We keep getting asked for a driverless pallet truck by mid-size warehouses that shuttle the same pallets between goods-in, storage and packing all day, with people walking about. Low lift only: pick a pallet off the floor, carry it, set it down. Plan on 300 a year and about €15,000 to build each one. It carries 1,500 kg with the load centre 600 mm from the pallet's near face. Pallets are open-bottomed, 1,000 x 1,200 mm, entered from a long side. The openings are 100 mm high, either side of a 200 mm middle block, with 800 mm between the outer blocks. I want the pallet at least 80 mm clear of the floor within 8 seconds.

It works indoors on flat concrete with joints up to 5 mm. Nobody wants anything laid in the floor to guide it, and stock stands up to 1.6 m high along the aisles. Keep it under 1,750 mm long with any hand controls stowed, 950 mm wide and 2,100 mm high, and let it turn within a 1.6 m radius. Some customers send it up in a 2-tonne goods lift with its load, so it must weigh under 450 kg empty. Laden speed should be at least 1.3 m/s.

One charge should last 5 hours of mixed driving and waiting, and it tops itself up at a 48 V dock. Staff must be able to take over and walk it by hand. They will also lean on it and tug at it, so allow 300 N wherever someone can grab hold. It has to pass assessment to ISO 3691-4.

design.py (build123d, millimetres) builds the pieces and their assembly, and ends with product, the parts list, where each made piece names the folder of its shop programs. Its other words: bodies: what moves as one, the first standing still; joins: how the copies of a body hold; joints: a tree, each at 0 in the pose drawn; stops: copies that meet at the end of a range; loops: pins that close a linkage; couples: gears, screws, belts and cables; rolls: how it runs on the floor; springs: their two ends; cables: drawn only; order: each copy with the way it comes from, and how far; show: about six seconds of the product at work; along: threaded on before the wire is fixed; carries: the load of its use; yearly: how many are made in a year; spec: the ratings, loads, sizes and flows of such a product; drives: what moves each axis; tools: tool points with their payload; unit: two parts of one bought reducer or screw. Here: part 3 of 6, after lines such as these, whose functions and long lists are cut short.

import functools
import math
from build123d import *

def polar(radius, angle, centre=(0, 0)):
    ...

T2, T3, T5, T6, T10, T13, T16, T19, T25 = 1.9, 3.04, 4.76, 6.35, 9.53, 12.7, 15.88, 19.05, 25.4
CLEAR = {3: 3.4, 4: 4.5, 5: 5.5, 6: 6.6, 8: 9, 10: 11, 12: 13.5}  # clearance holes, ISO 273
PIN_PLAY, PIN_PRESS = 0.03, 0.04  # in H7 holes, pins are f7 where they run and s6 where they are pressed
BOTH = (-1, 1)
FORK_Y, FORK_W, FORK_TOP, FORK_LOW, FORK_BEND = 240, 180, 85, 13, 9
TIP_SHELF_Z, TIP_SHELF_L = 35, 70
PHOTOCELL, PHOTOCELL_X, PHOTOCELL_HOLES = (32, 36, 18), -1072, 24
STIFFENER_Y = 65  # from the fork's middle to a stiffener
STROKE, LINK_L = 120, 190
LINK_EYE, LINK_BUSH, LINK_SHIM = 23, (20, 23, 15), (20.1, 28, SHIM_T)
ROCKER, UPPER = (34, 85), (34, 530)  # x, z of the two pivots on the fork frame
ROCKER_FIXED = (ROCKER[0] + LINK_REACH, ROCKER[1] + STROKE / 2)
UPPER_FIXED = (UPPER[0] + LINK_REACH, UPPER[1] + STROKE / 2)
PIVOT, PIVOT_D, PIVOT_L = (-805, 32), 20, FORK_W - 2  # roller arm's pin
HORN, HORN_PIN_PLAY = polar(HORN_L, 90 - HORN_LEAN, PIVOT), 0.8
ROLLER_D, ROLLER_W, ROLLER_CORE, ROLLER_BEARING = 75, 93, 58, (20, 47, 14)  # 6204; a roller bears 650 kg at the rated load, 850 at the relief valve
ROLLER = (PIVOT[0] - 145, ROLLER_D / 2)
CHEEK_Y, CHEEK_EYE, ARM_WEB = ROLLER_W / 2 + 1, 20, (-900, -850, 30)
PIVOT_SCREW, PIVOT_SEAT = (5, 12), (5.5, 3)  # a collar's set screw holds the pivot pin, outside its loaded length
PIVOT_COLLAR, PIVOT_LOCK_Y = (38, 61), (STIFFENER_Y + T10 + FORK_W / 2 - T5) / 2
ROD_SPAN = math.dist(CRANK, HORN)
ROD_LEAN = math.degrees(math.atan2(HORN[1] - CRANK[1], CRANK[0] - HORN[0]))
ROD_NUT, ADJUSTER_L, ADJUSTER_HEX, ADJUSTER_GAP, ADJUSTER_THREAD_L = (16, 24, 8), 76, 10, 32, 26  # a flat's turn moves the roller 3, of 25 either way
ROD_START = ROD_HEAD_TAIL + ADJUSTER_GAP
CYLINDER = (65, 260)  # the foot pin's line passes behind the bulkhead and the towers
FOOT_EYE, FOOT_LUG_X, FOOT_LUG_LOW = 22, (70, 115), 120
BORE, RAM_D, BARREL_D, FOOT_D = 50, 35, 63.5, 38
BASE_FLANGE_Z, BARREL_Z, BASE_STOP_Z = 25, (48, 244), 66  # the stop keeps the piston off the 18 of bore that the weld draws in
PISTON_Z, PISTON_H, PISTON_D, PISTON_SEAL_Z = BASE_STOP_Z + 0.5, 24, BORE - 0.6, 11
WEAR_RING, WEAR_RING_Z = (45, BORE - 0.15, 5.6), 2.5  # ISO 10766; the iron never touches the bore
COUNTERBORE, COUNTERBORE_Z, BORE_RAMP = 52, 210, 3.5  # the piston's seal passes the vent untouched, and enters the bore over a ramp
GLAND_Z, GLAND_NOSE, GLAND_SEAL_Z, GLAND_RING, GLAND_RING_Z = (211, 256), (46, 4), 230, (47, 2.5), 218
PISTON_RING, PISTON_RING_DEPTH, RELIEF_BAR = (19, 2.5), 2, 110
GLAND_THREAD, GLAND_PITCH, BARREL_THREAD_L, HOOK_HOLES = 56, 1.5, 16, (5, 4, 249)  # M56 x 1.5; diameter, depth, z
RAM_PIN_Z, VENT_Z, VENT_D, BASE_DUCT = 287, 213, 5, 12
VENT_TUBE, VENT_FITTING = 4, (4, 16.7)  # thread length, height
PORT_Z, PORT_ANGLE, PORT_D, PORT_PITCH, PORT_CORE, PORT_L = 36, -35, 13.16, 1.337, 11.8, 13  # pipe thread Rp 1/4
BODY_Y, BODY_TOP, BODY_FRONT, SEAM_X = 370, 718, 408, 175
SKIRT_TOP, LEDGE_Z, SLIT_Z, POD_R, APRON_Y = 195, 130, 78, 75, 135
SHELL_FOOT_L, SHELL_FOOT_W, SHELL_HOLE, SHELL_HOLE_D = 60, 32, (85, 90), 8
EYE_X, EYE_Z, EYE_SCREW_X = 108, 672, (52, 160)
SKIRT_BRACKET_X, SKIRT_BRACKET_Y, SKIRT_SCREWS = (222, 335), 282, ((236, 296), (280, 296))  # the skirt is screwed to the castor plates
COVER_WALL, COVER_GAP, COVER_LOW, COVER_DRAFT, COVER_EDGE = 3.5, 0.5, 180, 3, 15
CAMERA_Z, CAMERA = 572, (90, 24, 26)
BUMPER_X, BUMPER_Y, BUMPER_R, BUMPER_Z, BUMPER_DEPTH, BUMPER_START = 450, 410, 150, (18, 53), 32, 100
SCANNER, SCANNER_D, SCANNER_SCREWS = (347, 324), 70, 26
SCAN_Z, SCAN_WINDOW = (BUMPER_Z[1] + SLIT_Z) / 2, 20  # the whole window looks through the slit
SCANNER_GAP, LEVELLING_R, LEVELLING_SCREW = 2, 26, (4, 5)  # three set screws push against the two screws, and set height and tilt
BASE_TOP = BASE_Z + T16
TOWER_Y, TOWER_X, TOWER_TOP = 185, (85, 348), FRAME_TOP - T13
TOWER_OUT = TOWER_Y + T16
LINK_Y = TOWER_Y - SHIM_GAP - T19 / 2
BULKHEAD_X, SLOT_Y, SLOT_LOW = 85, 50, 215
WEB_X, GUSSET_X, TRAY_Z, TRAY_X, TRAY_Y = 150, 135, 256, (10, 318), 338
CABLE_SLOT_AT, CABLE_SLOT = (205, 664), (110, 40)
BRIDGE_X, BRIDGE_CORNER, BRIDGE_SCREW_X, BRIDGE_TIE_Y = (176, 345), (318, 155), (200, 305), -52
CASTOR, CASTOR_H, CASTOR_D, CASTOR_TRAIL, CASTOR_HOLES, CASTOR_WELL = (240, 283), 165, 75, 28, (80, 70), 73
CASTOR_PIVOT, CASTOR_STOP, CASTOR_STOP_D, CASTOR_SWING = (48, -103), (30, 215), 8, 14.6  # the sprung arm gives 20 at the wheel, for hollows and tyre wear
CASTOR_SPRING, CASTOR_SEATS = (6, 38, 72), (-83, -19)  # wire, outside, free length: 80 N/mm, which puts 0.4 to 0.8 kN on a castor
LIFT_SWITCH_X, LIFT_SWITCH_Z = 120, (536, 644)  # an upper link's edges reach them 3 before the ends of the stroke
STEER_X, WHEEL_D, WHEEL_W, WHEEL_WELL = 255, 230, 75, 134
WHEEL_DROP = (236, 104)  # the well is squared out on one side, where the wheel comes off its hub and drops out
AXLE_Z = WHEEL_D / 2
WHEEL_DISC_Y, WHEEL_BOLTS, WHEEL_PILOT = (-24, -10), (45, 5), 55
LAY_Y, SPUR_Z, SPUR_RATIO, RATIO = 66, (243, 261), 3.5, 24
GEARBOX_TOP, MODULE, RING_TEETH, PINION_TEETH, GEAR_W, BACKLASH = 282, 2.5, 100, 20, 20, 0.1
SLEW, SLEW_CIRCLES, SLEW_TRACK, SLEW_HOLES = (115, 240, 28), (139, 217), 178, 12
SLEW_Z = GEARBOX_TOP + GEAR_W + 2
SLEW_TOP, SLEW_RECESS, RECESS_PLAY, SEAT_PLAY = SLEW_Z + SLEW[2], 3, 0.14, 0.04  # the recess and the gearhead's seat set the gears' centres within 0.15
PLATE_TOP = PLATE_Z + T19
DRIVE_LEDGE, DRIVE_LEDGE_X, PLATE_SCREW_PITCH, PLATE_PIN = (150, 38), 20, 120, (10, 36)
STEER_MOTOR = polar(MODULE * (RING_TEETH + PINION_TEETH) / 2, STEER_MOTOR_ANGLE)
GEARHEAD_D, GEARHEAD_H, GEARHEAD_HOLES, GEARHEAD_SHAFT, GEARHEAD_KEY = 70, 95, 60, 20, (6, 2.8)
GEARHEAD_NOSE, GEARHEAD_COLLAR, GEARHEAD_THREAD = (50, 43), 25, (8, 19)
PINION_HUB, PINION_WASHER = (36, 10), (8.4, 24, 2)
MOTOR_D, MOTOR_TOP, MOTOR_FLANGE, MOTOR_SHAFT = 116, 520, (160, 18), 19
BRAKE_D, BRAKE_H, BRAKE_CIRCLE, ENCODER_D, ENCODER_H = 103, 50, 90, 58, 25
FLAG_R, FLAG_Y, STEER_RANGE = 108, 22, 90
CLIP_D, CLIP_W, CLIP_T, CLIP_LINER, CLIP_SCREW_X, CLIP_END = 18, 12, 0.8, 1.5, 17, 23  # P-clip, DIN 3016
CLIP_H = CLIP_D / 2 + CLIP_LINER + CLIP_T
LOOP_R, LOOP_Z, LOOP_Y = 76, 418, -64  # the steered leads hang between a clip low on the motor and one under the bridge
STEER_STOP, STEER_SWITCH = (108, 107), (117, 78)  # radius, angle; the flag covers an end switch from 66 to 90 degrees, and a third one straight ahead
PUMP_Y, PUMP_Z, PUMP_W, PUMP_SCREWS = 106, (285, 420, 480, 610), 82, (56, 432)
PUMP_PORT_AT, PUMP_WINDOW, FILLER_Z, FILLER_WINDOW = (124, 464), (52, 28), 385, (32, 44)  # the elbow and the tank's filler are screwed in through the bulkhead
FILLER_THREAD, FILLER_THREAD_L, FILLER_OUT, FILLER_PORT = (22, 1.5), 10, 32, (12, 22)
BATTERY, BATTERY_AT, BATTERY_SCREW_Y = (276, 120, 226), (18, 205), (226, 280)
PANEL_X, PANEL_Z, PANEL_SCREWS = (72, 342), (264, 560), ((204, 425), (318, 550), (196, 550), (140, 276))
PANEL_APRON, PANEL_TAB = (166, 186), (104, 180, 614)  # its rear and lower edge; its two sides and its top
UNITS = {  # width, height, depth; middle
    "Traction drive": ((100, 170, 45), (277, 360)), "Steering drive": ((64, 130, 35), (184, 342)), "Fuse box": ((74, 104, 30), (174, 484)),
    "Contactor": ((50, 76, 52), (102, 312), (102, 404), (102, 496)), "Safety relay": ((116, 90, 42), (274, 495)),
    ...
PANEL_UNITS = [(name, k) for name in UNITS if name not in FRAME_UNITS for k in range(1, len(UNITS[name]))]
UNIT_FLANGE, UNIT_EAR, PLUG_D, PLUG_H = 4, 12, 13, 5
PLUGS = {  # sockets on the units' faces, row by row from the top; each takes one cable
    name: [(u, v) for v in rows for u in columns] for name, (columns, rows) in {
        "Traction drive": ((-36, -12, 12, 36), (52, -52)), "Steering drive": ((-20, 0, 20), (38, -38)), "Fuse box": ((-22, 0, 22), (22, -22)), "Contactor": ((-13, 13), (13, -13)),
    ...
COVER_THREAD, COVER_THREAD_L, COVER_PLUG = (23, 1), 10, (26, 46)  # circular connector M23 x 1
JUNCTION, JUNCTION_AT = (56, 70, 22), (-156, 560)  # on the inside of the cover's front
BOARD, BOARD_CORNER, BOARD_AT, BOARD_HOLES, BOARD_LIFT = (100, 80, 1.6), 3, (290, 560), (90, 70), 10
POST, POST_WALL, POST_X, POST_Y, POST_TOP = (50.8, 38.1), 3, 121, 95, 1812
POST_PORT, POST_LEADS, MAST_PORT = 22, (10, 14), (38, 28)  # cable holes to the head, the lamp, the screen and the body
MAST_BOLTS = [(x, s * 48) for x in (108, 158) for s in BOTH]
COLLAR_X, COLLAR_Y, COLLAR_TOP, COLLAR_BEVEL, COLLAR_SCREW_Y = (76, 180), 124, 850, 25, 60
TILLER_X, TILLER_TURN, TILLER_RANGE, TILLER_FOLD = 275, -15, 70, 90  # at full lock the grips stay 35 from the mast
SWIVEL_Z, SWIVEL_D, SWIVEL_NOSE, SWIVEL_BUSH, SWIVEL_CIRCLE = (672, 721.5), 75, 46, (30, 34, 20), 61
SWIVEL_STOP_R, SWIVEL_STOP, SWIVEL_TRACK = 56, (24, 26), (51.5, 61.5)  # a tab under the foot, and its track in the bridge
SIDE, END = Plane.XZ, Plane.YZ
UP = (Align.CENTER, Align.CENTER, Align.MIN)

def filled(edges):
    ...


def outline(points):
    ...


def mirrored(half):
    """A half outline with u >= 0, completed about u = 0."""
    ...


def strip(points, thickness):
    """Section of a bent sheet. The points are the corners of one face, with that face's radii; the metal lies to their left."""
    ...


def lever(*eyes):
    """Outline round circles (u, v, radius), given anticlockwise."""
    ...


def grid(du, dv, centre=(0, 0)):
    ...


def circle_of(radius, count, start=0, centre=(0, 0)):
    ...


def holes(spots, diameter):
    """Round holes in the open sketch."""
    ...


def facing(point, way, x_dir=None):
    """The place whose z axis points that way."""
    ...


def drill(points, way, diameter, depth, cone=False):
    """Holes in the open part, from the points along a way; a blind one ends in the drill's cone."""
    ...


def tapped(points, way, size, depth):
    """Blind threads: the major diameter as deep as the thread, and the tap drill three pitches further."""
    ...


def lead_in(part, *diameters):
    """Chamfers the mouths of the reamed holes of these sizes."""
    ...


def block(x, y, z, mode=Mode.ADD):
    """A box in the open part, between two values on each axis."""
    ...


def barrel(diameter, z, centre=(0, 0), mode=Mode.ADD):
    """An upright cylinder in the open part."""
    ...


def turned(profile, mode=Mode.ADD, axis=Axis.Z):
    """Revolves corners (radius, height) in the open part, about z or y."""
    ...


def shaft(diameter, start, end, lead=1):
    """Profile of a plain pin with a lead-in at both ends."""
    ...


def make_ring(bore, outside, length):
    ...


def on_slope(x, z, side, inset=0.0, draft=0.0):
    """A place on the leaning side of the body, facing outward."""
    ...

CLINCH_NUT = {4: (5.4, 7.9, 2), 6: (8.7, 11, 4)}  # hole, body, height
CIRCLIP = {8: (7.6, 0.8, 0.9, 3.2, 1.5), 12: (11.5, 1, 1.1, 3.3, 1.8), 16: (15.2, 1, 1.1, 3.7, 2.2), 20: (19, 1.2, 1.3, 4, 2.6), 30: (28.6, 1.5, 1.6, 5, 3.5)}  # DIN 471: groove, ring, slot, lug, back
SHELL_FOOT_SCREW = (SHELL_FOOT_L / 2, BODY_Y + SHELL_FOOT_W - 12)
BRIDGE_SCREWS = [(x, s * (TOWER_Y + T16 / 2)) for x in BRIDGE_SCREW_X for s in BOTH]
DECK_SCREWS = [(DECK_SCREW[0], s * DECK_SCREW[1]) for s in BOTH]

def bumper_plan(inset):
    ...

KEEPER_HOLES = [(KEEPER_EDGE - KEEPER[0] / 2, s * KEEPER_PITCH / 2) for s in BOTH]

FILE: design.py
def make_gland():
    (low, top), seat, rod, spigot, thread = GLAND_Z, BARREL_Z[1], RAM_D / 2 + 0.05, COUNTERBORE / 2 - 0.05, GLAND_THREAD / 2
    nose, step, floor = GLAND_NOSE[0] / 2, low + GLAND_NOSE[1], COUNTERBORE / 2 - 2
    ring = [(spigot, GLAND_RING_Z), (floor, GLAND_RING_Z), (floor, GLAND_RING_Z + 3.3), (spigot, GLAND_RING_Z + 3.3)]
    seal = [(rod, GLAND_SEAL_Z + 8), (22.5, GLAND_SEAL_Z + 8), (22.5, GLAND_SEAL_Z), (rod, GLAND_SEAL_Z)]
    with BuildPart() as gland:
        turned([(rod, low), (nose - 1, low), (nose, low + 1), (nose, step), (spigot - 1, step), (spigot, step + 1), *ring,
                (spigot, seat - 15), (thread - 1, seat - 15), (thread, seat - 14), (thread, seat - 3), (thread - 1.2, seat - 3), (thread - 1.2, seat), (BARREL_D / 2, seat),
                (BARREL_D / 2, top - 2), (BARREL_D / 2 - 2, top), (22.5, top), (22.5, top - 5), (rod, top - 5), *seal])
        for s in BOTH:  # for a hook spanner
            drill([(s * BARREL_D / 2, 0, HOOK_HOLES[2])], (-s, 0, 0), *HOOK_HOLES[:2], cone=True)
    return gland.part


def make_piston():
    """M16 through; an O-ring under the ram's shoulder keeps the oil from passing along the thread."""
    r, seal, ring, floor = PISTON_D / 2, PISTON_SEAL_Z, PISTON_RING[0] / 2 + PISTON_RING[1], PISTON_H - PISTON_RING_DEPTH
    guide = [(r, WEAR_RING_Z), (WEAR_RING[0] / 2, WEAR_RING_Z), (WEAR_RING[0] / 2, WEAR_RING_Z + WEAR_RING[2]), (r, WEAR_RING_Z + WEAR_RING[2])]
    with BuildPart() as piston:
        turned([(8, 0), (r - 1, 0), (r, 1), *guide, (r, seal), (20, seal), (20, seal + 8), (r, seal + 8), (r, PISTON_H - 1), (r - 1, PISTON_H), (ring, PISTON_H), (ring, floor), (8, floor)])
    return piston.part


def make_wear_ring():
    with BuildPart() as ring:
        add(make_ring(*WEAR_RING))
        block((-1, 1), (0, BORE), (0, WEAR_RING[2]), Mode.SUBTRACT)
    return ring.part


def make_ram():
    r, seat, top = (RAM_D - PIN_PLAY) / 2, PISTON_Z + PISTON_H, RAM_PIN_Z + 22
    with BuildPart() as ram:
        turned([(0, seat - 22), (6.5, seat - 22), (8, seat - 20.5), (8, seat - 4), (6.5, seat - 4), (6.5, seat), (r - 1, seat), (r, seat + 1), (r, top - 4), (r - 1.5, top), (0, top)])
        drill([(0, -r, RAM_PIN_Z)], (0, 1, 0), PIVOT_D, RAM_D)
    return ram.part


def make_u_cup(bore, outside, height=7):
    """Its heel lies on z = 0. Its lips face the pressure, and are drawn as they stand before fitting."""
    a, b, lip = bore / 2, outside / 2, 0.45
    with BuildPart() as seal:
        turned([(a, 0), (b, 0), (b + lip, height - 1), (b - 1, height), ((a + b) / 2, height / 2), (a + 1, height), (a - lip, height - 1)])
    return seal.part


def make_o_ring(bore, cord):
    with BuildPart() as ring:
        Torus((bore + cord) / 2, cord / 2)
    return ring.part


ELBOW_OUT, ELBOW_LEG = 30, 30


def make_elbow():
    """R 1/4 stud down z; the hose's nut points along x."""
    with BuildPart() as elbow:
        barrel(PORT_D, (-10, 1))
        with BuildSketch(Plane.XY.offset(0.5)):
            RegularPolygon(9.5, 6, major_radius=False)
        extrude(amount=6)
        block((-8, 8), (-7, 7), (6, ELBOW_OUT + 7))
        with BuildSketch(END.offset(8)):
            with Locations((0, ELBOW_OUT)):
                RegularPolygon(8.5, 6, major_radius=False)
        extrude(amount=ELBOW_LEG - 8)
        drill([(0, 0, -10)], (0, 0, 1), 6, ELBOW_OUT + 12)
        drill([(0, 0, ELBOW_OUT)], (1, 0, 0), 6, ELBOW_LEG)
    return elbow.part


PUMP_X = BULKHEAD_X - PUMP_W / 2
PUMP_PORT = Vector(BULKHEAD_X, *PUMP_PORT_AT)
PUMP_HOLES = [(PUMP_Y + s * PUMP_SCREWS[0] / 2, PUMP_SCREWS[1]) for s in BOTH]
VALVE_PLUG = Vector(PUMP_X - 32, PUMP_Y + PUMP_W / 2 + 16, sum(PUMP_Z[1:3]) / 2)
THERMAL_PLUG_Y, TANK_W = -20, PUMP_W - 4
TANK_PORT = Vector(TANK_W / 2, 0, FILLER_Z - PUMP_Z[0])


def make_valve_block():
    with BuildPart() as valves:
        block((BULKHEAD_X - PUMP_W, BULKHEAD_X), (PUMP_Y - PUMP_W / 2, PUMP_Y + PUMP_W / 2), PUMP_Z[1:3])
        block((VALVE_PLUG.X - 7, VALVE_PLUG.X + 23), (VALVE_PLUG.Y - 16, VALVE_PLUG.Y), (VALVE_PLUG.Z - 20, VALVE_PLUG.Z + 20))  # coil of the lowering valve
        drill([(BULKHEAD_X, y, z) for y, z in PUMP_HOLES], (-1, 0, 0), 10, 18)
        drill([PUMP_PORT], (-1, 0, 0), PORT_D, PORT_L)
    return valves.part


def make_pump_motor():
    with BuildPart() as motor:
        turned([(0, 0), (39, 0), (39, PUMP_Z[3] - PUMP_Z[2] - 10, 8), (0, PUMP_Z[3] - PUMP_Z[2] - 10)])
        for spot in ((-14, 0), (14, 0), (0, THERMAL_PLUG_Y)):  # terminals, and the thermal switch's socket
            barrel(12, (PUMP_Z[3] - PUMP_Z[2] - 10, PUMP_Z[3] - PUMP_Z[2]), spot)
    return motor.part


def make_tank():
    high = PUMP_Z[1] - PUMP_Z[0]
    with BuildPart() as tank:
        with BuildSketch():
            RectangleRounded(TANK_W, 100, 18)
        extrude(amount=high)
        with BuildSketch(Plane.XY.offset(3)):
            RectangleRounded(TANK_W - 6, 94, 15)
        extrude(amount=high - 6, mode=Mode.SUBTRACT)
        drill([(0, 0, high)], (0, 0, -1), 56, 3)
        with Locations(facing(TANK_PORT, (-1, 0, 0))):
            Cylinder(FILLER_THREAD[0] / 2 + 4, FILLER_THREAD_L, align=UP)
        drill([TANK_PORT], (-1, 0, 0), FILLER_THREAD[0], FILLER_THREAD_L)
    return tank.part


def make_filler():
    """Its stud points down z, its breather cap along x, and the port for the cylinder's vent along y."""
    with BuildPart() as filler:
        barrel(FILLER_THREAD[0], (-FILLER_THREAD_L, FILLER_OUT))
        barrel(28, (0, 4))
        with Locations(facing((0, 0, FILLER_OUT), (1, 0, 0))):
            barrel(26, (-13, 20))
            barrel(30, (20, 32))
        with Locations(facing((FILLER_PORT[0], 0, FILLER_OUT), (0, 1, 0))):
            barrel(10, (0, FILLER_PORT[1]))
        drill([(0, 0, -FILLER_THREAD_L)], (0, 0, 1), 16, FILLER_THREAD_L + FILLER_OUT)
        drill([(-10, 0, FILLER_OUT)], (1, 0, 0), 20, 38)
        drill([(*FILLER_PORT, FILLER_OUT)], (0, -1, 0), VENT_TUBE + 0.2, FILLER_PORT[1])
    return filler.part


# Drive frame


def unit_holes(name, k=1):
    """Screw holes of an electrical unit, on the plate that carries it; with k = 0, about its own middle."""
    (w, h, _), middle = UNITS[name][0], UNITS[name][k] if k else (0, 0)
    return grid(w - 16, h - UNIT_EAR, middle) if w > 75 else [(middle[0], middle[1] + s * (h - UNIT_EAR) / 2) for s in BOTH]


def make_base_plate():
    wing, rim = BODY_Y + SHELL_FOOT_W, bumper_plan(BUMPER_DEPTH + T3)
    rear = [(BUMPER_START - 2, rim[-1][1]), (BUMPER_START - 2, wing, 5), (0, wing, 5), (0, BODY_Y - 32), (BULKHEAD_X, BODY_Y - 32, 8)]
    with BuildPart() as base:
        with BuildSketch():
            add(outline(rim[1:3] + rear + [(p[0], -p[1], *p[2:]) for p in rear[::-1]]))
            holes([(STEER_X, 0)], 2 * WHEEL_WELL)
            with Locations((STEER_X, -WHEEL_DROP[1] / 2)):
                RectangleRounded(*WHEEL_DROP, 6, mode=Mode.SUBTRACT)
            holes([(CASTOR[0], s * CASTOR[1]) for s in BOTH], 2 * CASTOR_WELL)
            holes([(SHELL_FOOT_SCREW[0], s * SHELL_FOOT_SCREW[1]) for s in BOTH], 6)  # M6
        extrude(amount=T16)
    return base.part


def make_tower():
    """Both towers have all the holes."""
    rear, front = TOWER_X
    with BuildPart() as tower:
        with BuildSketch(SIDE):
            add(outline([(rear, BASE_TOP), (front + 28, BASE_TOP), (front + 28, 120, 40), (front + 4, 260, 100), (front + 4, 400), (front, 440), (front, TOWER_TOP), (rear, TOWER_TOP)]))
            with Locations(CABLE_SLOT_AT):
                SlotOverall(*CABLE_SLOT, mode=Mode.SUBTRACT)
            holes([ROCKER_FIXED, UPPER_FIXED], LINK_BUSH[0])
            holes([(LIFT_SWITCH_X, z) for z in LIFT_SWITCH_Z], 12)  # M12 x 1
            holes(PANEL_SCREWS, 6)  # M6
            holes([(x + v, z + u) for x, z in (ROCKER_FIXED, UPPER_FIXED) for u, v in KEEPER_HOLES], 8)  # M8
            holes(unit_holes("Sounder") + unit_holes("Converter") + grid(*BOARD_HOLES, BOARD_AT), 4)  # M4
        extrude(amount=T16 / 2, both=True)
        tapped([(x, 0, TOWER_TOP) for x in BRIDGE_SCREW_X], (0, 0, -1), 8, 15)
        lead_in(tower, LINK_BUSH[0])
    return tower.part


def make_bulkhead():
    notch = LINK_Y - T19 / 2 - 3
    edge = [(TOWER_Y, BASE_TOP)]
    for low, high in ((ROCKER[1] - 26, ROCKER[1] + STROKE + 26), (UPPER[1] - 16, UPPER[1] + STROKE + 16)):  # the links swing here
        edge += [(TOWER_Y, low), (notch, low, 8), (notch, high, 8), (TOWER_Y, high)]
    with BuildPart() as bulkhead:
        with BuildSketch(END):
            add(outline(mirrored(edge + [(TOWER_Y, TOWER_TOP), (SLOT_Y, TOWER_TOP), (SLOT_Y, SLOT_LOW, 6)])))
            with Locations((PUMP_PORT.Y - 10, PUMP_PORT.Z)):
                RectangleRounded(*PUMP_WINDOW, 6, mode=Mode.SUBTRACT)
            with Locations((PUMP_Y, FILLER_Z)):
                RectangleRounded(*FILLER_WINDOW, 6, mode=Mode.SUBTRACT)
            holes(PUMP_HOLES, CLEAR[10])
            holes(unit_holes("Computer"), 4)  # M4
        extrude(amount=T13)
    return bulkhead.part


def make_foot_lug():
    """Straddles the bulkhead, and carries the ram's thrust down to the base plate."""
    (x, z), (rear, front), eye = CYLINDER, FOOT_LUG_X, FOOT_EYE
    with BuildPart() as lug:
        with BuildSketch(SIDE):
            slot = [(BULKHEAD_X - 0.1, FOOT_LUG_LOW), (BULKHEAD_X - 0.1, SLOT_LOW), (BULKHEAD_X + T13 + 0.1, SLOT_LOW), (BULKHEAD_X + T13 + 0.1, BASE_TOP)]
            add(outline([(rear, FOOT_LUG_LOW, 5), *slot, (front, BASE_TOP), (front, z - 30, 30), (x + 12, z + eye, 20), (x - eye, z + eye, 20), (x - eye, z - 13, 20), (rear, z - 32, 10)]))
            holes([CYLINDER], PIVOT_D)
        extrude(amount=T13 / 2, both=True)
        lead_in(lug, PIVOT_D)
    return lug.part


def make_mast_plate():
    with BuildPart() as plate:
        with BuildSketch():
            add(outline([(COLLAR_X[0] - 4, -TOWER_OUT - 6, 6), (SEAM_X - 1, -TOWER_OUT - 6), (SEAM_X - 1, TOWER_OUT + 6), (COLLAR_X[0] - 4, TOWER_OUT + 6, 6)]))
            holes(MAST_BOLTS, 10)  # M10
            with Locations(*((POST_X, s * POST_Y) for s in BOTH)):
                SlotOverall(*MAST_PORT, mode=Mode.SUBTRACT)
        extrude(amount=T13)
    return plate.part


def swivel_track():
    """Its ends meet the sides of the swivel stop."""
    arcs = []
    for r in SWIVEL_TRACK:
        end = TILLER_RANGE + math.degrees(math.asin((SWIVEL_STOP[0] + 0.1) / 2 / r))
        arcs.append(Edge.make_three_point_arc(*(polar(r, a, (TILLER_X, 0)) for a in (-end, 0, end))))
    return filled(arcs + [Edge.make_line(arcs[0] @ t, arcs[1] @ t) for t in (0, 1)])


def make_bridge():
    """Its front corners leave room for the cover's brackets."""
    (rear, front), (x, y) = BRIDGE_X, BRIDGE_CORNER
    half = [(rear, -TOWER_OUT, 6), (x, -TOWER_OUT, 4), (x, -y, 3), (front, -y, 6)]
    with BuildPart() as bridge:
        with BuildSketch():
            add(outline(half + [(u, -v, r) for u, v, r in half[::-1]]))
            add(swivel_track(), mode=Mode.SUBTRACT)
            holes([(TILLER_X, 0)], SWIVEL_NOSE + 0.3)
            holes(BRIDGE_SCREWS, CLEAR[8])
            holes(circle_of(SWIVEL_CIRCLE / 2, 4, 45, (TILLER_X, 0)) + DECK_SCREWS, 6)  # M6
            holes([(STEER_X + LOOP_R - CLIP_SCREW_X, LOOP_Y)], 5)  # M5
        extrude(amount=T13)
        tapped([(front, BRIDGE_TIE_Y, T13 / 2)], (-1, 0, 0), 4, 10)
    return bridge.part


def make_side_web():
    """y = 0 is the tower's outer face."""
    with BuildPart() as web:
        with BuildSketch(END):
            add(outline([(0, BASE_TOP), (158, BASE_TOP), (158, CASTOR_H + 25), (128, TRAY_Z), (0, TRAY_Z)]))
        extrude(amount=T13 / 2, both=True)
    return web.part


def make_castor_plate():
    """About the castor's axis; -y lies on the tower."""
    rear, inner = WEB_X + T13 - CASTOR[0], TOWER_OUT - CASTOR[1]
    with BuildPart() as plate:
        with BuildSketch():
            add(outline([(rear, inner), (75, inner), (54, 50, 10), (rear, 62)]))
            holes(grid(*CASTOR_HOLES) + [(x - CASTOR[0], y - CASTOR[1]) for x, y in SKIRT_SCREWS], 8)  # M8
        extrude(amount=T13 / 2, both=True)
    return plate.part


BATTERY_SCREWS = [(BATTERY_AT[0] + BATTERY[0] + 12, y) for y in BATTERY_SCREW_Y]


def make_battery_tray():
    rear, front = TRAY_X
    with BuildPart() as tray:
        with BuildSketch(SIDE.offset(-TRAY_Y)):
            add(strip([(rear - T5, 40), (rear - T5, 0, 2 * T5), (front, 0)], T5))
        extrude(amount=TRAY_Y - TOWER_OUT)
        with BuildSketch():
            Polygon((front, TRAY_Y - 42), (front, TRAY_Y), (front - 34, TRAY_Y), align=None)
            with Locations(*BATTERY_SCREWS):
                Circle(CLINCH_NUT[6][0] / 2)
        extrude(amount=T5, mode=Mode.SUBTRACT)
    return tray.part


def make_drive_ledge():
    """Carries one side of the drive plate; it is welded on a jig that is pinned through its holes."""
    with BuildPart() as ledge:
        with BuildSketch():
            Rectangle(*DRIVE_LEDGE)
            holes([(s * PLATE_SCREW_PITCH / 2, 0) for s in BOTH], 12)  # M12
            holes([(0, 0)], PLATE_PIN[0])
        extrude(amount=-T19)
    return ledge.part


EYE_PLATE_W = 40


def make_eye_plate():
    with BuildPart() as plate:
        with BuildSketch():
            with Locations((sum(EYE_SCREW_X) / 2, 0)):
                RectangleRounded(EYE_SCREW_X[1] - EYE_SCREW_X[0] + 24, EYE_PLATE_W, 5)
            holes([(EYE_X, 0)], 10)  # M10
            holes([(x, 0) for x in EYE_SCREW_X], 6)  # M6
        extrude(amount=-T13)
    return plate.part


def make_eye_gusset():
    under = on_slope(0, EYE_Z, 1).offset(-T3 - T13)
    low, high = sorted((under.from_local_coords((0, s * (EYE_PLATE_W / 2 - 2), 0)) for s in BOTH), key=lambda p: p.Z)
    with BuildPart() as gusset:
        with BuildSketch(END):
            add(outline([(TOWER_OUT, low.Z - 28), (low.Y, low.Z), (high.Y, high.Z), (TOWER_OUT, high.Z + 8)]))
        extrude(amount=T10 / 2, both=True)
    return gusset.part


def make_eye_bolt():
    """M10, with the sizes of DIN 580."""
    with BuildPart() as eye:
        turned([(0, -17), (4, -17), (5, -16), (5, 0), (12.5, 0), (12.5, 3), (9, 8), (0, 8)])
        with Locations((0, 0, 22.5)):
            Torus(17.5, 5, rotation=(0, 90, 0))
    return eye.part

def make_castor_top():
    with BuildPart() as top:
        with BuildSketch():
            RectangleRounded(CASTOR_HOLES[0] + 20, CASTOR_HOLES[1] + 20, 10)
            holes(grid(*CASTOR_HOLES), CLEAR[8])
        extrude(amount=-5)
        barrel(62, (-11, -5))
        barrel(20, (-19.2, -11))  # king pin
        barrel(25, (-22, -19.2))
    return top.part


CASTOR_AXLE = (-CASTOR_TRAIL, CASTOR_D / 2 - CASTOR_H)


def make_castor_fork():
    """The arm's stop pin runs in a slot of each cheek."""
    (x, z), (radius, angle), crown = CASTOR_PIVOT, CASTOR_STOP, CASTOR_SEATS[1]
    play = math.degrees(0.2 / radius)
    track = Edge.make_three_point_arc(*(polar(radius, angle - a, CASTOR_PIVOT) for a in (play, CASTOR_SWING / 2, CASTOR_SWING - play)))
    with BuildPart() as fork:
        barrel(62, (crown, -11.05))
        block((-20, 24), (-28, 28), (crown, -11.05))
        with BuildSketch(SIDE.offset(-26), SIDE.offset(26)):
            add(outline([(-20, crown), (x - 36, z - 33, 8), (x + 15, z - 9, 12), (24, crown)]))
            SlotArc(track, CASTOR_STOP_D + 0.4, mode=Mode.SUBTRACT)
        extrude(amount=2, both=True)
        with Locations((x, 0, z)):
            Cylinder(6, 56, rotation=(90, 0, 0))
        barrel(20.1, (crown, -11), mode=Mode.SUBTRACT)
    return fork.part


def make_castor_arm():
    """Carries the wheel, and the spring's seat over it."""
    stop, seat = polar(*CASTOR_STOP, CASTOR_PIVOT), CASTOR_SEATS[0]
    with BuildPart() as arm:
        with BuildSketch(SIDE.offset(-22), SIDE.offset(22)):
            add(lever((*CASTOR_AXLE, 11), (*stop, 9), (*CASTOR_PIVOT, 11), (16, seat - 4, 4), (-16, seat - 4, 4)))
            holes([CASTOR_PIVOT], 12.05)
        extrude(amount=1.5, both=True)
        block((-19, 19), (-21, 21), (seat - 4, seat))
        barrel(24, (seat, seat + 4))
        for (x, z), diameter, length in ((CASTOR_AXLE, 12, 47), (stop, CASTOR_STOP_D, 56)):
            with Locations((x, 0, z)):
                Cylinder(diameter / 2, length, rotation=(90, 0, 0))
    return arm.part


def make_castor_spring():
    wire, outside, _ = CASTOR_SPRING
    return make_ring(outside - 2 * wire, outside, CASTOR_SEATS[1] - CASTOR_SEATS[0])


# Drive unit


def gear_outline(teeth):
    """Involute teeth of 20 degrees, the first one on +x."""
    pitch, angle = MODULE * teeth / 2, math.radians(20)
    base, root, tip = pitch * math.cos(angle), pitch - 1.25 * MODULE, pitch + MODULE
    involute = lambda a: math.tan(a) - a
    half = lambda r: math.degrees((math.pi * MODULE / 2 - BACKLASH) / (2 * pitch) + involute(angle) - involute(math.acos(min(base / r, 1))))
    start, edges = max(base, root), []
    for k in range(teeth):
        at = lambda r, s, k=k: polar(r, 360 * k / teeth + s * half(r))
        edges += [Edge.make_three_point_arc(at(start, s), at((start + tip) / 2, s), at(tip, s)) for s in BOTH]
        edges += [Edge.make_line(at(root, s), at(start, s)) for s in BOTH if start > root]
        edges += [Edge.make_line(at(tip, -1), at(tip, 1)), Edge.make_line(at(root, 1), at(root, -1, k + 1))]
    return filled(edges)


MOTOR_BOLTS = circle_of(SLEW_CIRCLES[0] / 2, SLEW_HOLES, 180 / SLEW_HOLES)
SLEW_BOLTS = circle_of(SLEW_CIRCLES[1] / 2, SLEW_HOLES)
GEARBOX_PILOT = 90


def make_ring_gear():
    """Its hub bears on the slewing ring's inner ring only."""
    with BuildPart() as gear:
        extrude(gear_outline(RING_TEETH), GEAR_W)
        barrel(SLEW_TRACK - 14, (GEAR_W, SLEW_Z - GEARBOX_TOP))
        barrel(SLEW[0] - 0.05, (SLEW_Z - GEARBOX_TOP, SLEW_Z - GEARBOX_TOP + 4))
        barrel(GEARBOX_PILOT + 0.05, (0, 40), mode=Mode.SUBTRACT)
        barrel(GEARBOX_PILOT + 3, (GEAR_W / 2, 40), mode=Mode.SUBTRACT)
        drill([(*p, 0) for p in MOTOR_BOLTS], (0, 0, 1), CLEAR[8], 40)
    return gear.part


PINION_LOW, PINION_TOP = GEARBOX_TOP - 1, GEARBOX_TOP + GEAR_W + 1
PINION_END = PINION_LOW - PINION_HUB[1]


def make_pinion():
    """An end screw clamps it against the shaft's collar."""
    width, depth = GEARHEAD_KEY
    with BuildPart() as pinion:
        extrude(Plane.XY.offset(PINION_LOW) * gear_outline(PINION_TEETH), PINION_TOP - PINION_LOW)
        barrel(PINION_HUB[0], (PINION_END, PINION_LOW))
        barrel(GEARHEAD_SHAFT, (PINION_END, PINION_TOP), mode=Mode.SUBTRACT)
        block((0, GEARHEAD_SHAFT / 2 + depth), (-width / 2, width / 2), (PINION_END, PINION_TOP), Mode.SUBTRACT)  # DIN 6885
    return pinion.part


def make_gearhead():
    """Planetary head; z = 0 lies on the drive plate, and its nose carries the output bearing down to the pinion."""
    nose, length = (GEARHEAD_NOSE[0] - SEAT_PLAY) / 2, GEARHEAD_NOSE[1]
    with BuildPart() as gearhead:
        with BuildSketch():
            RectangleRounded(GEARHEAD_HOLES + 18, GEARHEAD_HOLES + 18, 8)
            holes(grid(GEARHEAD_HOLES, GEARHEAD_HOLES), CLEAR[6])
        extrude(amount=10)
        turned([(0, -length), (nose - 1, -length), (nose, 1 - length), (nose, 0), (0, 0)])
        barrel(GEARHEAD_D, (10, GEARHEAD_H))
        barrel(GEARHEAD_COLLAR + 0.1, (-length, 30), mode=Mode.SUBTRACT)
    return gearhead.part


def make_steering_motor():
    with BuildPart() as motor:
        with BuildSketch():
            Rectangle(60, 60)
        extrude(amount=115)
        chamfer(motor.edges().filter_by(Axis.Z), 10)
        for x in (-12, 12):  # power and encoder sockets
            barrel(16, (115, 125), (x, 0))
    return motor.part


GEARHEAD_SHAFT_END = PINION_END + 0.5


def make_gearhead_shaft():
    width, depth = GEARHEAD_KEY
    with BuildPart() as output:
        turned(shaft(GEARHEAD_SHAFT - 0.02, GEARHEAD_SHAFT_END, PINION_TOP + 2))
        barrel(GEARHEAD_COLLAR, (PINION_TOP, PLATE_TOP + 29.9))
        block((0, GEARHEAD_SHAFT / 2 + depth - 0.3), (0.02 - width / 2, width / 2 - 0.02), (PINION_END + 2, PINION_TOP - 2))  # key
        drill([(0, 0, GEARHEAD_SHAFT_END)], (0, 0, 1), *GEARHEAD_THREAD)
    return output.part


def make_slewing_outer():
    track, (_, outside, high), roller = SLEW_TRACK / 2 + 0.25, SLEW, 8
    with BuildPart() as ring:
        turned([(track, 0), (outside / 2 - 1, 0), (outside / 2, 1), (outside / 2, high - 1), (outside / 2 - 1, high), (track, high), (track, high / 2 + roller), (track + roller, high / 2), (track, high / 2 - roller)])
        drill([(*p, 0) for p in SLEW_BOLTS], (0, 0, 1), CLEAR[8], high)
        drill([(*p, 0) for p in SLEW_BOLTS], (0, 0, 1), 14, 8.6)
    return ring.part


def make_slewing_inner():
    track, (bore, _, high), roller = SLEW_TRACK / 2 - 0.25, SLEW, 8
    with BuildPart() as ring:  # the row of crossed rollers is one ridge
        turned([(bore / 2 + 1, 0), (track, 0), (track, high / 2 - roller), (track + 0.45, high / 2 - roller), (track + 0.45 + roller, high / 2), (track + 0.45, high / 2 + roller), (track, high / 2 + roller), (track, high), (bore / 2 + 1, high), (bore / 2, high - 1), (bore / 2, 1)])
        drill([(*p, 0) for p in MOTOR_BOLTS], (0, 0, 1), CLEAR[8], high)
    return ring.part


STEER_STOPS = [polar(STEER_STOP[0], s * STEER_STOP[1]) for s in BOTH]
STEER_SWITCHES = [Rot(0, 0, s * STEER_SWITCH[1]) * Pos(STEER_SWITCH[0], 0, 0) for s in (-1, 0, 1)]
STEER_SWITCH_SCREWS = [tuple((place * Pos(0, s * 10, 0)).position)[:2] for place in STEER_SWITCHES for s in BOTH]
PLATE_PINS = [(DRIVE_LEDGE_X, s * (TOWER_Y - DRIVE_LEDGE[1] / 2)) for s in BOTH]
PLATE_SCREWS = [(x + s * PLATE_SCREW_PITCH / 2, y) for x, y in PLATE_PINS for s in BOTH]
PLATE_HOLE = SLEW_TRACK + 12


def drive_plate_outline():
    y, r, (mx, my) = TOWER_Y - 2, SLEW[1] / 2 + 5, STEER_MOTOR
    rear, front = (DRIVE_LEDGE_X + s * DRIVE_LEDGE[0] / 2 for s in BOTH)
    return outline([(r, -110, 20), (front, -y, 6), (rear, -y, 10), (-75, my - 42, 10), (mx - 41, my - 42, 10), (mx - 41, my + 41, 10), (-r, my + 41, 8), (-r, 60, 30), (rear, y, 10), (front, y, 6), (r, 110, 20)])


def make_drive_plate():
    with BuildPart() as plate:
        with BuildSketch():
            add(drive_plate_outline())
            Circle(PLATE_HOLE / 2, mode=Mode.SUBTRACT)
            holes([STEER_MOTOR], GEARHEAD_NOSE[0])
            holes(PLATE_SCREWS, CLEAR[12])
            holes(PLATE_PINS, PLATE_PIN[0])
            holes(SLEW_BOLTS + STEER_STOPS, 8)  # M8
            holes(grid(GEARHEAD_HOLES, GEARHEAD_HOLES, STEER_MOTOR), 6)  # M6
        extrude(amount=T19)
        barrel(SLEW[1] + RECESS_PLAY, (0, SLEW_RECESS), mode=Mode.SUBTRACT)
        tapped([(*p, T19) for p in STEER_SWITCH_SCREWS], (0, 0, -1), 4, 11.5)
    return plate.part


def make_steering_flag():
    with BuildPart() as flag:
        with BuildSketch():
            add(outline([(MOTOR_D / 2 + 1, -FLAG_Y - 6, 3), (82, -FLAG_Y - 6, 10), (94, -FLAG_Y, 10), (FLAG_R, -FLAG_Y, 4), (FLAG_R, FLAG_Y, 4), (94, FLAG_Y, 10), (82, FLAG_Y + 6, 10), (MOTOR_D / 2 + 1, FLAG_Y + 6, 3)]))
            holes([MOTOR_BOLTS[0], MOTOR_BOLTS[-1]], CLEAR[8])
        extrude(amount=T6)
    return flag.part


def make_cable_bracket():
    """Stands on the flag, and carries the clip that takes the pull off the steered plugs."""
    low, face = MOTOR_FLANGE_TOP + T6, LOOP_R + CLIP_H
    with BuildPart() as bracket:
        with BuildSketch(SIDE):
            add(strip([(MOTOR_D / 2 + 0.5, low), (face + T5, low, 2 * T5), (face + T5, LOOP_Z + 8)], T5))
        extrude(amount=FLAG_Y + 6, both=True)
        fillet(bracket.edges().filter_by(Axis.X).group_by(Axis.Z)[-1], 6)
        drill([(*p, low) for p in (MOTOR_BOLTS[0], MOTOR_BOLTS[-1])], (0, 0, 1), CLEAR[8], T5)
        drill([(face, CLIP_SCREW_X, LOOP_Z)], (1, 0, 0), 5, T5)  # M5
    return bracket.part


def make_steering_switch():
    with BuildPart() as switch:
        block((-6, 7), (-15, 15), (0, 10))
        drill([(0, s * 10, 0) for s in BOTH], (0, 0, 1), CLEAR[4], 10)
    return switch.part


INPUT_R = LAY_Y / (1 + SPUR_RATIO)
CROWN_R, BEVEL_PINION_R, WHEEL_SHAFT_D = 75, 10.5, 30
WHEEL_BEARING_Y, WHEEL_BEARING, WHEEL_SEAL_Y, LAY_BEARING_Z, LAY_BEARING = (20, 84), (30, 62, 17), 8, (200, 226), (20, 42, 12)
AXLE = Plane(origin=(0, 0, AXLE_Z), x_dir=(1, 0, 0), z_dir=(0, 1, 0))
WHEEL_SCREWS = circle_of(*WHEEL_BOLTS, 90)


def make_gear_case():
    inner, under = WHEEL_W / 2 + 3.5, WHEEL_D + 6
    with BuildPart() as case:
        with BuildSketch(Plane.XY.offset(under)):
            add(lever((0, 0, MOTOR_FLANGE[0] / 2 + 2), (0, LAY_Y, 60)))
        extrude(amount=GEARBOX_TOP - under - 1.5)
        barrel(MOTOR_FLANGE[0], (GEARBOX_TOP - 2, GEARBOX_TOP))
        barrel(GEARBOX_PILOT, (GEARBOX_TOP, GEARBOX_TOP + 8))
        with BuildSketch(Plane.XY.offset(AXLE_Z)):
            with Locations((0, inner + 33)):
                RectangleRounded(84, 66, 20)
        extrude(amount=under - AXLE_Z)
        add(AXLE * Solid.revolve(SIDE * outline([(0, 6), (42, 6), (46, inner), (86, inner, 5), (86, 84, 10), (52, 94), (48, 114, 6), (0, 114)]), 360, Axis.Z))
        add(AXLE * Solid.revolve(SIDE * outline([(0, 6), (31, 6), (31, 46), (78, 46), (78, 78), (31, 82), (31, 105), (0, 105)]), 360, Axis.Z), mode=Mode.SUBTRACT)
        barrel(LAY_BEARING[1], (AXLE_Z + 60, SPUR_Z[0]), (0, LAY_Y), Mode.SUBTRACT)
        barrel(2 * (LAY_Y - INPUT_R) + 4, (SPUR_Z[0] - 1, SPUR_Z[1] + 1), (0, LAY_Y), Mode.SUBTRACT)
        barrel(2 * INPUT_R + 4, (SPUR_Z[0] - 0.05, SPUR_Z[1] + 0.05), mode=Mode.SUBTRACT)
        barrel(28.1, (SPUR_Z[1], GEARBOX_TOP + 8), mode=Mode.SUBTRACT)
        drill([(*p, GEARBOX_TOP) for p in MOTOR_BOLTS], (0, 0, -1), 8, 18)
    return case.part


def motor_spline(play):
    """The motor shaft's end, with two flats."""
    with BuildSketch() as end:
        Circle(MOTOR_SHAFT / 2 + play)
        Rectangle(15 + 2 * play, 30, mode=Mode.INTERSECT)
    return end.sketch


def make_input_pinion():
    """The gear box's wheels are drawn at their pitch circles"""
    with BuildPart() as pinion:
        barrel(2 * INPUT_R - 0.3, SPUR_Z)
        barrel(28, (SPUR_Z[1], GEARBOX_TOP + 16))
        extrude(Plane.XY.offset(SPUR_Z[1] + 8) * motor_spline(0.01), 40, mode=Mode.SUBTRACT)
    return pinion.part


def make_layshaft():
    with BuildPart() as lay:
        barrel(2 * (LAY_Y - INPUT_R) - 0.3, SPUR_Z)
        turned([(0, AXLE_Z + 52), (BEVEL_PINION_R - 3, AXLE_Z + 52), (BEVEL_PINION_R, AXLE_Z + CROWN_R), (LAY_BEARING[0] / 2 - 0.01, AXLE_Z + CROWN_R + 3), (LAY_BEARING[0] / 2 - 0.01, SPUR_Z[0]), (0, SPUR_Z[0])])
    return lay.part


def make_wheel_shaft():
    """Hub, shaft and crown wheel; z runs along the axle."""
    (outer, inner), r, face = WHEEL_DISC_Y, WHEEL_SHAFT_D / 2 - 0.01, LAY_Y - BEVEL_PINION_R - 0.3
    with BuildPart() as axle:
        turned([(0, outer), (WHEEL_PILOT / 2 - 1, outer), (WHEEL_PILOT / 2 - 0.02, outer + 1), (WHEEL_PILOT / 2 - 0.02, inner), (58, inner), (58, 4), (20, 4), (20, WHEEL_BEARING_Y[0]), (r, WHEEL_BEARING_Y[0]), (r, 48), (CROWN_R, 48),
                (CROWN_R, face), (52, face + 3), (52, face - 1), (20, face - 1), (20, WHEEL_BEARING_Y[1]), (r, WHEEL_BEARING_Y[1]), (r, 102), (0, 102)])
        drill([(*p, inner) for p in WHEEL_SCREWS], (0, 0, 1), 10, 14)
    return axle.part


def make_wheel_rim():
    (outer, inner), half, pilot = WHEEL_DISC_Y, WHEEL_W / 2, WHEEL_PILOT / 2
    with BuildPart() as rim:
        turned([(pilot, outer), (76, outer, 6), (80, -half), (92, -half), (92, half), (82, half), (76, inner, 6), (pilot + 1, inner), (pilot, inner - 1)])
        drill([(*p, outer) for p in WHEEL_SCREWS], (0, 0, 1), CLEAR[10], inner - outer)
    return rim.part


MOTOR_FLANGE_TOP, BRAKE_TOP = SLEW_TOP + MOTOR_FLANGE[1], MOTOR_TOP + BRAKE_H
BRAKE_SCREWS, ENCODER_SCREWS = circle_of(BRAKE_CIRCLE / 2, 3, 60), circle_of(ENCODER_D / 2 + 5, 2, 90)
BUNDLE = [(-3, 0), (6, 0), (3.8, 5.2)]  # motor, encoder and brake leads, about the axis of their clips
MOTOR_SOCKET = Vector(LOOP_R + BUNDLE[0][0], 0, MOTOR_FLANGE_TOP + 36)


def make_traction_stator():
    r, bore = MOTOR_D / 2, MOTOR_SHAFT / 2 + 0.03
    with BuildPart() as stator:
        turned([(bore, SLEW_TOP - 8), (SLEW[0] / 2 - 1, SLEW_TOP - 8), (SLEW[0] / 2 - 0.02, SLEW_TOP - 7), (SLEW[0] / 2 - 0.02, SLEW_TOP), (MOTOR_FLANGE[0] / 2, SLEW_TOP), (MOTOR_FLANGE[0] / 2, MOTOR_FLANGE_TOP), (r, MOTOR_FLANGE_TOP),
                (r, MOTOR_TOP, 3), (bore, MOTOR_TOP), (bore, MOTOR_TOP - 22), (33, MOTOR_TOP - 22), (33, MOTOR_FLANGE_TOP + 8), (bore, MOTOR_FLANGE_TOP + 8)])
        block((r - 3, MOTOR_SOCKET.X + 10), (-10, 10), (MOTOR_SOCKET.Z - 22, MOTOR_SOCKET.Z - 4))  # power socket
        barrel(16, (MOTOR_SOCKET.Z - 4, MOTOR_SOCKET.Z), (MOTOR_SOCKET.X, 0))
        drill([(*p, SLEW_TOP) for p in MOTOR_BOLTS], (0, 0, 1), CLEAR[8], MOTOR_FLANGE[1])
        drill([(*p, MOTOR_TOP) for p in BRAKE_SCREWS], (0, 0, -1), 5, 14)
    return stator.part


def make_traction_rotor():
    with BuildPart() as rotor:
        barrel(MOTOR_SHAFT, (GEARBOX_TOP + 16, MOTOR_TOP + 2))
        barrel(64, (MOTOR_FLANGE_TOP + 8.2, MOTOR_TOP - 22.2))
        extrude(Plane.XY.offset(GEARBOX_TOP + 16) * motor_spline(0), -26)
        extrude(Plane.XY.offset(MOTOR_TOP + 2) * motor_spline(0), BRAKE_H + ENCODER_H - 12)
    return rotor.part


def make_brake():
    r = BRAKE_D / 2
    with BuildPart() as brake:
        turned([(18, 0), (r, 0), (r, BRAKE_H, 3), (18, BRAKE_H), (18, 14.2), (39.5, 14.2), (39.5, 7), (18, 7)])
        drill([(*p, 0) for p in BRAKE_SCREWS], (0, 0, 1), CLEAR[5], BRAKE_H)
        drill([(*p, BRAKE_H) for p in ENCODER_SCREWS], (0, 0, -1), 4, 10)
    return brake.part


def make_brake_disc():
    with BuildPart() as disc:
        barrel(77, (7.1, 14.1))
        barrel(30, (7.1, 27))
        extrude(motor_spline(0.01), 30, mode=Mode.SUBTRACT)
    return disc.part


def make_encoder():
    with BuildPart() as encoder:
        with BuildSketch():
            SlotOverall(ENCODER_D + 20, 14, rotation=90)
            holes(ENCODER_SCREWS, CLEAR[4])
        extrude(amount=2)
        turned([(0, 0), (ENCODER_D / 2, 0), (ENCODER_D / 2, ENCODER_H, 3), (0, ENCODER_H)])
        barrel(MOTOR_SHAFT + 0.1, (0, ENCODER_H - 6), mode=Mode.SUBTRACT)
    return encoder.part


# Electrics

BATTERY_Z = TRAY_Z + T5
BATTERY_TOP = BATTERY_Z + BATTERY[2]
BATTERY_POLES = [Vector(x, 250, BATTERY_TOP + 8) for x in (165, 185, 222)]  # plus, minus, CAN


def make_battery():
    (x, y), (length, width, high) = BATTERY_AT, BATTERY
    with BuildPart() as battery:
        block((x, x + length), (y, y + width), (BATTERY_Z, BATTERY_TOP))
        fillet(battery.edges().filter_by(Axis.Z) + battery.edges().group_by(Axis.Z)[-1], 6)
        block((x + length - 1, x + length + 22), (BATTERY_SCREW_Y[0] - 12, BATTERY_SCREW_Y[1] + 12), (BATTERY_Z, BATTERY_Z + 4))
        drill([(*p, BATTERY_Z) for p in BATTERY_SCREWS], (0, 0, 1), CLEAR[6], 4)
        for pole in BATTERY_POLES:
            barrel(16, (BATTERY_TOP, pole.Z), (pole.X, pole.Y))
        extrude(SIDE.offset(-y - width / 2 - 20) * strip([(x + 110, BATTERY_TOP), (x + 110, BATTERY_TOP + 24, 10), (x + 20, BATTERY_TOP + 24, 10), (x + 20, BATTERY_TOP)], 5), 8, both=True)  # handle
    return battery.part


def make_electrics_plate():
    (rear, front), (low, high), (step, bottom), (left, right, top) = PANEL_X, PANEL_Z, PANEL_APRON, PANEL_TAB
    corners = [(rear, low), (step, low), (step, bottom), (front, bottom), (front, high), (right, high), (right, top), (left, top), (left, high), (rear, high)]
    with BuildPart() as plate:
        with BuildSketch(SIDE):
            add(outline([(x, z, 4) for x, z in corners]))
            holes(PANEL_SCREWS, CLEAR[6])
            holes([p for name, k in PANEL_UNITS for p in unit_holes(name, k)], 4)  # M4
        extrude(amount=T6)
    return plate.part


def make_unit(name, fins=0):
    """A cased unit on its mounting flange."""
    w, h, depth = UNITS[name][0]
    with BuildPart() as unit:
        with BuildSketch():
            RectangleRounded(w, h, 3)
            holes(unit_holes(name, 0), CLEAR[4])
        extrude(amount=UNIT_FLANGE)
        with BuildSketch(Plane.XY.offset(UNIT_FLANGE)):
            RectangleRounded(w, h - 2 * UNIT_EAR, 4)
        extrude(amount=depth)
        if fins:
            with Locations((0, 0, UNIT_FLANGE + depth)):
                with GridLocations(w / (fins + 1), 0, fins, 1):
                    Box(3, h / 3, 12, mode=Mode.SUBTRACT)
        with BuildSketch(Plane.XY.offset(UNIT_FLANGE + depth)):
            with Locations(*PLUGS[name]):
                Circle(PLUG_D / 2)
                with Locations((0, PLUG_D / 2)):
                    Rectangle(2, 2, mode=Mode.SUBTRACT)  # key
        extrude(amount=PLUG_H)
    return unit.part


def make_cover_socket():
    face = UNIT_FLANGE + UNITS["Cover socket"][0][2]
    with BuildPart() as socket:
        add(make_unit("Cover socket"))
        barrel(COVER_THREAD[0], (face, face + COVER_THREAD_L))
    return socket.part


def make_cover_plug():
    r, length = COVER_PLUG[0] / 2, COVER_PLUG[1]
    with BuildPart() as hood:
        turned([(0, 0), (r, 0), (r, 20), (r - 1.5, 21), (r - 1.5, length - 10), (r - 5, length), (0, length)])
        drill([(0, 0, 0)], (0, 0, 1), COVER_THREAD[0], COVER_THREAD_L)
    return hood.part


def make_junction():
    with BuildPart() as junction:
        with BuildSketch():
            RectangleRounded(*JUNCTION[:2], 5)
        extrude(amount=-JUNCTION[2])
    return junction.part


def make_board():
    with BuildPart() as board:
        with BuildSketch():
            RectangleRounded(*BOARD[:2], BOARD_CORNER)
            holes(grid(*BOARD_HOLES), 4.3)
        extrude(amount=BOARD[2])
    return board.part


def make_standoff(size, length, stud=0):
    with BuildPart() as standoff:
        with BuildSketch():
            RegularPolygon(3.5, 6, major_radius=False)
        extrude(amount=length)
        drill([(0, 0, length)], (0, 0, -1), size, min(10, length - 2))
        if stud:
            barrel(size, (-stud, 0))
        else:
            drill([(0, 0, 0)], (0, 0, 1), size, 10)
    return standoff.part


def make_cable_bush(hole):
    with BuildPart() as guard:
        turned([(hole / 2 - 1.2, -8), (hole / 2 - 0.4, -8), (hole / 2, -7), (hole / 2, 0), (hole / 2 + 1.5, 0), (hole / 2 + 1.5, 1.6), (hole / 2 - 1.2, 1.6, 1)])
    return guard.part


def make_slot_bush(length, width):
    with BuildPart() as guard:
        with BuildSketch():
            SlotOverall(length, width)
        extrude(amount=-10)
        with BuildSketch():
            SlotOverall(length + 3, width + 3)
        extrude(amount=1)
        with BuildSketch():
            SlotOverall(length - 2, width - 2)
        extrude(amount=10, both=True, mode=Mode.SUBTRACT)
    return guard.part


def make_barrel_sensor(size=12):
    """Threaded size x 1; it looks along -z."""
    r = size / 2
    with BuildPart() as sensor:
        turned([(0, 0), (r - 0.7, 0), (r, 0.7), (r, 32), (r - 1, 33), (r - 1, 36), (0, 36)])
    return sensor.part


def make_photocell():
    with BuildPart() as cell:
        Box(*PHOTOCELL, align=UP)
        fillet(cell.edges().filter_by(Axis.Z), 3)
        drill([(0, s * PHOTOCELL_HOLES / 2, 0) for s in BOTH], (0, 0, 1), 4, 10)
    return cell.part


SCANNER_TOP = LEDGE_Z - T3 - SCANNER_GAP


def make_scanner():
    """Hangs from its top, so that it scans through the slit over the bumper."""
    r, (low, high) = SCANNER_D / 2, (SCAN_Z - SCANNER_TOP + s * SCAN_WINDOW / 2 for s in BOTH)
    with BuildPart() as scanner:
        turned([(0, low - 4), (r - 7, low - 4, 3), (r - 7, low), (r - 4, high), (r, high + 2), (r, 0), (0, 0)])
        drill([(s * SCANNER_SCREWS / 2, 0, 0) for s in BOTH], (0, 0, -1), 5, 10)
    return scanner.part


def make_camera():
    width, high, deep = CAMERA
    with BuildPart() as camera:
        with BuildSketch():
            RectangleRounded(width, high, 4)
        extrude(amount=-deep)
        with BuildSketch(Plane.XY.offset(-COVER_WALL)):
            RectangleRounded(width + 16, high + 14, 5)
        extrude(amount=-3)
        drill([(x, 0, 0) for x in (-28, 0, 28)], (0, 0, -1), 10, 1)
    return camera.part


def make_panel_body(thread, collar, rise, deep):
    """A fitting that goes through a panel from the front."""
    with BuildPart() as body:
        turned([(0, -deep), (thread / 2 - 1, -deep), (thread / 2, 1 - deep), (thread / 2, 0), (collar / 2, 0), (collar / 2, rise, 1.2), (0, rise)])
    return body.part


def make_socket(thread):
    with BuildPart() as socket:
        add(make_panel_body(thread, thread + 5, 4, 22))
        block((-0.3 * thread, 0.3 * thread), (-0.22 * thread, 0.22 * thread), (-8, 4), Mode.SUBTRACT)
    return socket.part


def make_mushroom():
    with BuildPart() as head:
        turned([(0, 11), (9, 11), (9, 16), (20, 16, 1.5), (20, 32, 9), (0, 32)])
        with BuildSketch(Plane.XY.offset(32)):  # the way to turn it
            for angle in (0, 120, 240):
                SlotArc(Edge.make_three_point_arc(*circle_of(7.5, 10, angle)[:3]), 1.6)
        extrude(amount=-0.7, mode=Mode.SUBTRACT)
    return head.part


def make_key():
    with BuildPart() as key:
        barrel(19, (9, 12))
        with BuildSketch(END):
            add(outline([(-5, 12), (5, 12), (13, 22, 4), (13, 36, 6), (-13, 36, 6), (-13, 22, 4)]))
        extrude(amount=3, both=True)
    return key.part


def make_contact_block():
    """Low blocks, lying along the body, stay 14 clear of the towers."""
    with BuildPart() as contacts:
        block((-15, 15), (-15, 15), (-22, -16))
        block((-19, 19), (-10, 10), (-34, -22))
    return contacts.part


# Places

ABOVE, BELOW, FRONT, REAR, NEAR, FAR = (0, 0, 1), (0, 0, -1), (1, 0, 0), (-1, 0, 0), (0, -1, 0), (0, 1, 0)
FLIP = Rot(180, 0, 0)
TRUCK = Rot(0, 0, -90)  # the truck's own frame on the floor: it stands with its drive end toward -y


def leaning(point, y, angle):
    """A place in the side view, with its x axis raised by an angle."""
    return Pos(point[0], y, point[1]) * Rot(0, -angle, 0)


def across(point, y, side=1):
    """A place in the side view whose z axis points to one side."""
    return facing((point[0], y, point[1]), (0, side, 0), ABOVE)


def both_sides(x, y, z):
    """A place at +y, and before it the one at -y, turned half round."""
    return [Pos(x, s * y, z) * Rot(0, 0, 90 - 90 * s) for s in BOTH]


def on(place, spots, z=0, flip=False):
    return [place * Pos(*spot, z) * Rot(180 * flip, 0, 0) for spot in spots]


def in_groove(pins, size, grip):
    return [pin * Pos(0, 0, -grip - sum(CIRCLIP[size][1:3]) / 2) for pin in pins]


FORKS = [s * FORK_Y for s in BOTH]
PHOTOCELLS = [Pos(PHOTOCELL_X, y, TIP_SHELF_Z + T5) for y in FORKS]
ROLLERS = [across(ROLLER, y) for y in FORKS]
PIVOT_COLLARS = [s * (FORK_Y + PIVOT_LOCK_Y) for s in BOTH]
PIVOT_SCREWS = [Pos(PIVOT[0], y, PIVOT[1] - PIVOT_D / 2 + PIVOT_SEAT[1] + 0.45 - PIVOT_SCREW[1]) * FLIP for y in PIVOT_COLLARS]  # their tips bear in the seats' cones
ROLLER_BEARINGS = [p * Pos(0, 0, z) for p in ROLLERS for z in (-ROLLER_W / 2, ROLLER_W / 2 - ROLLER_BEARING[2])]
SHANK_Y = [FORK_Y + s * (STIFFENER_Y + T10 / 2) for s in BOTH]  # inner, outer
CHEEKS = [y + s * (CHEEK_Y + T16 / 2) for y in FORKS for s in BOTH]
RODS = [leaning(HORN, y, -ROD_LEAN) for y in FORKS]
ROD_ENDS = [p * Pos(ROD_SPAN, 0, 0) * Rot(0, 90, 0) for p in RODS]
ADJUSTERS = [p * Pos(ROD_START - ADJUSTER_GAP / 2, 0, 0) * Rot(0, 90, 0) * Rot(0, 0, 30) for p in RODS]
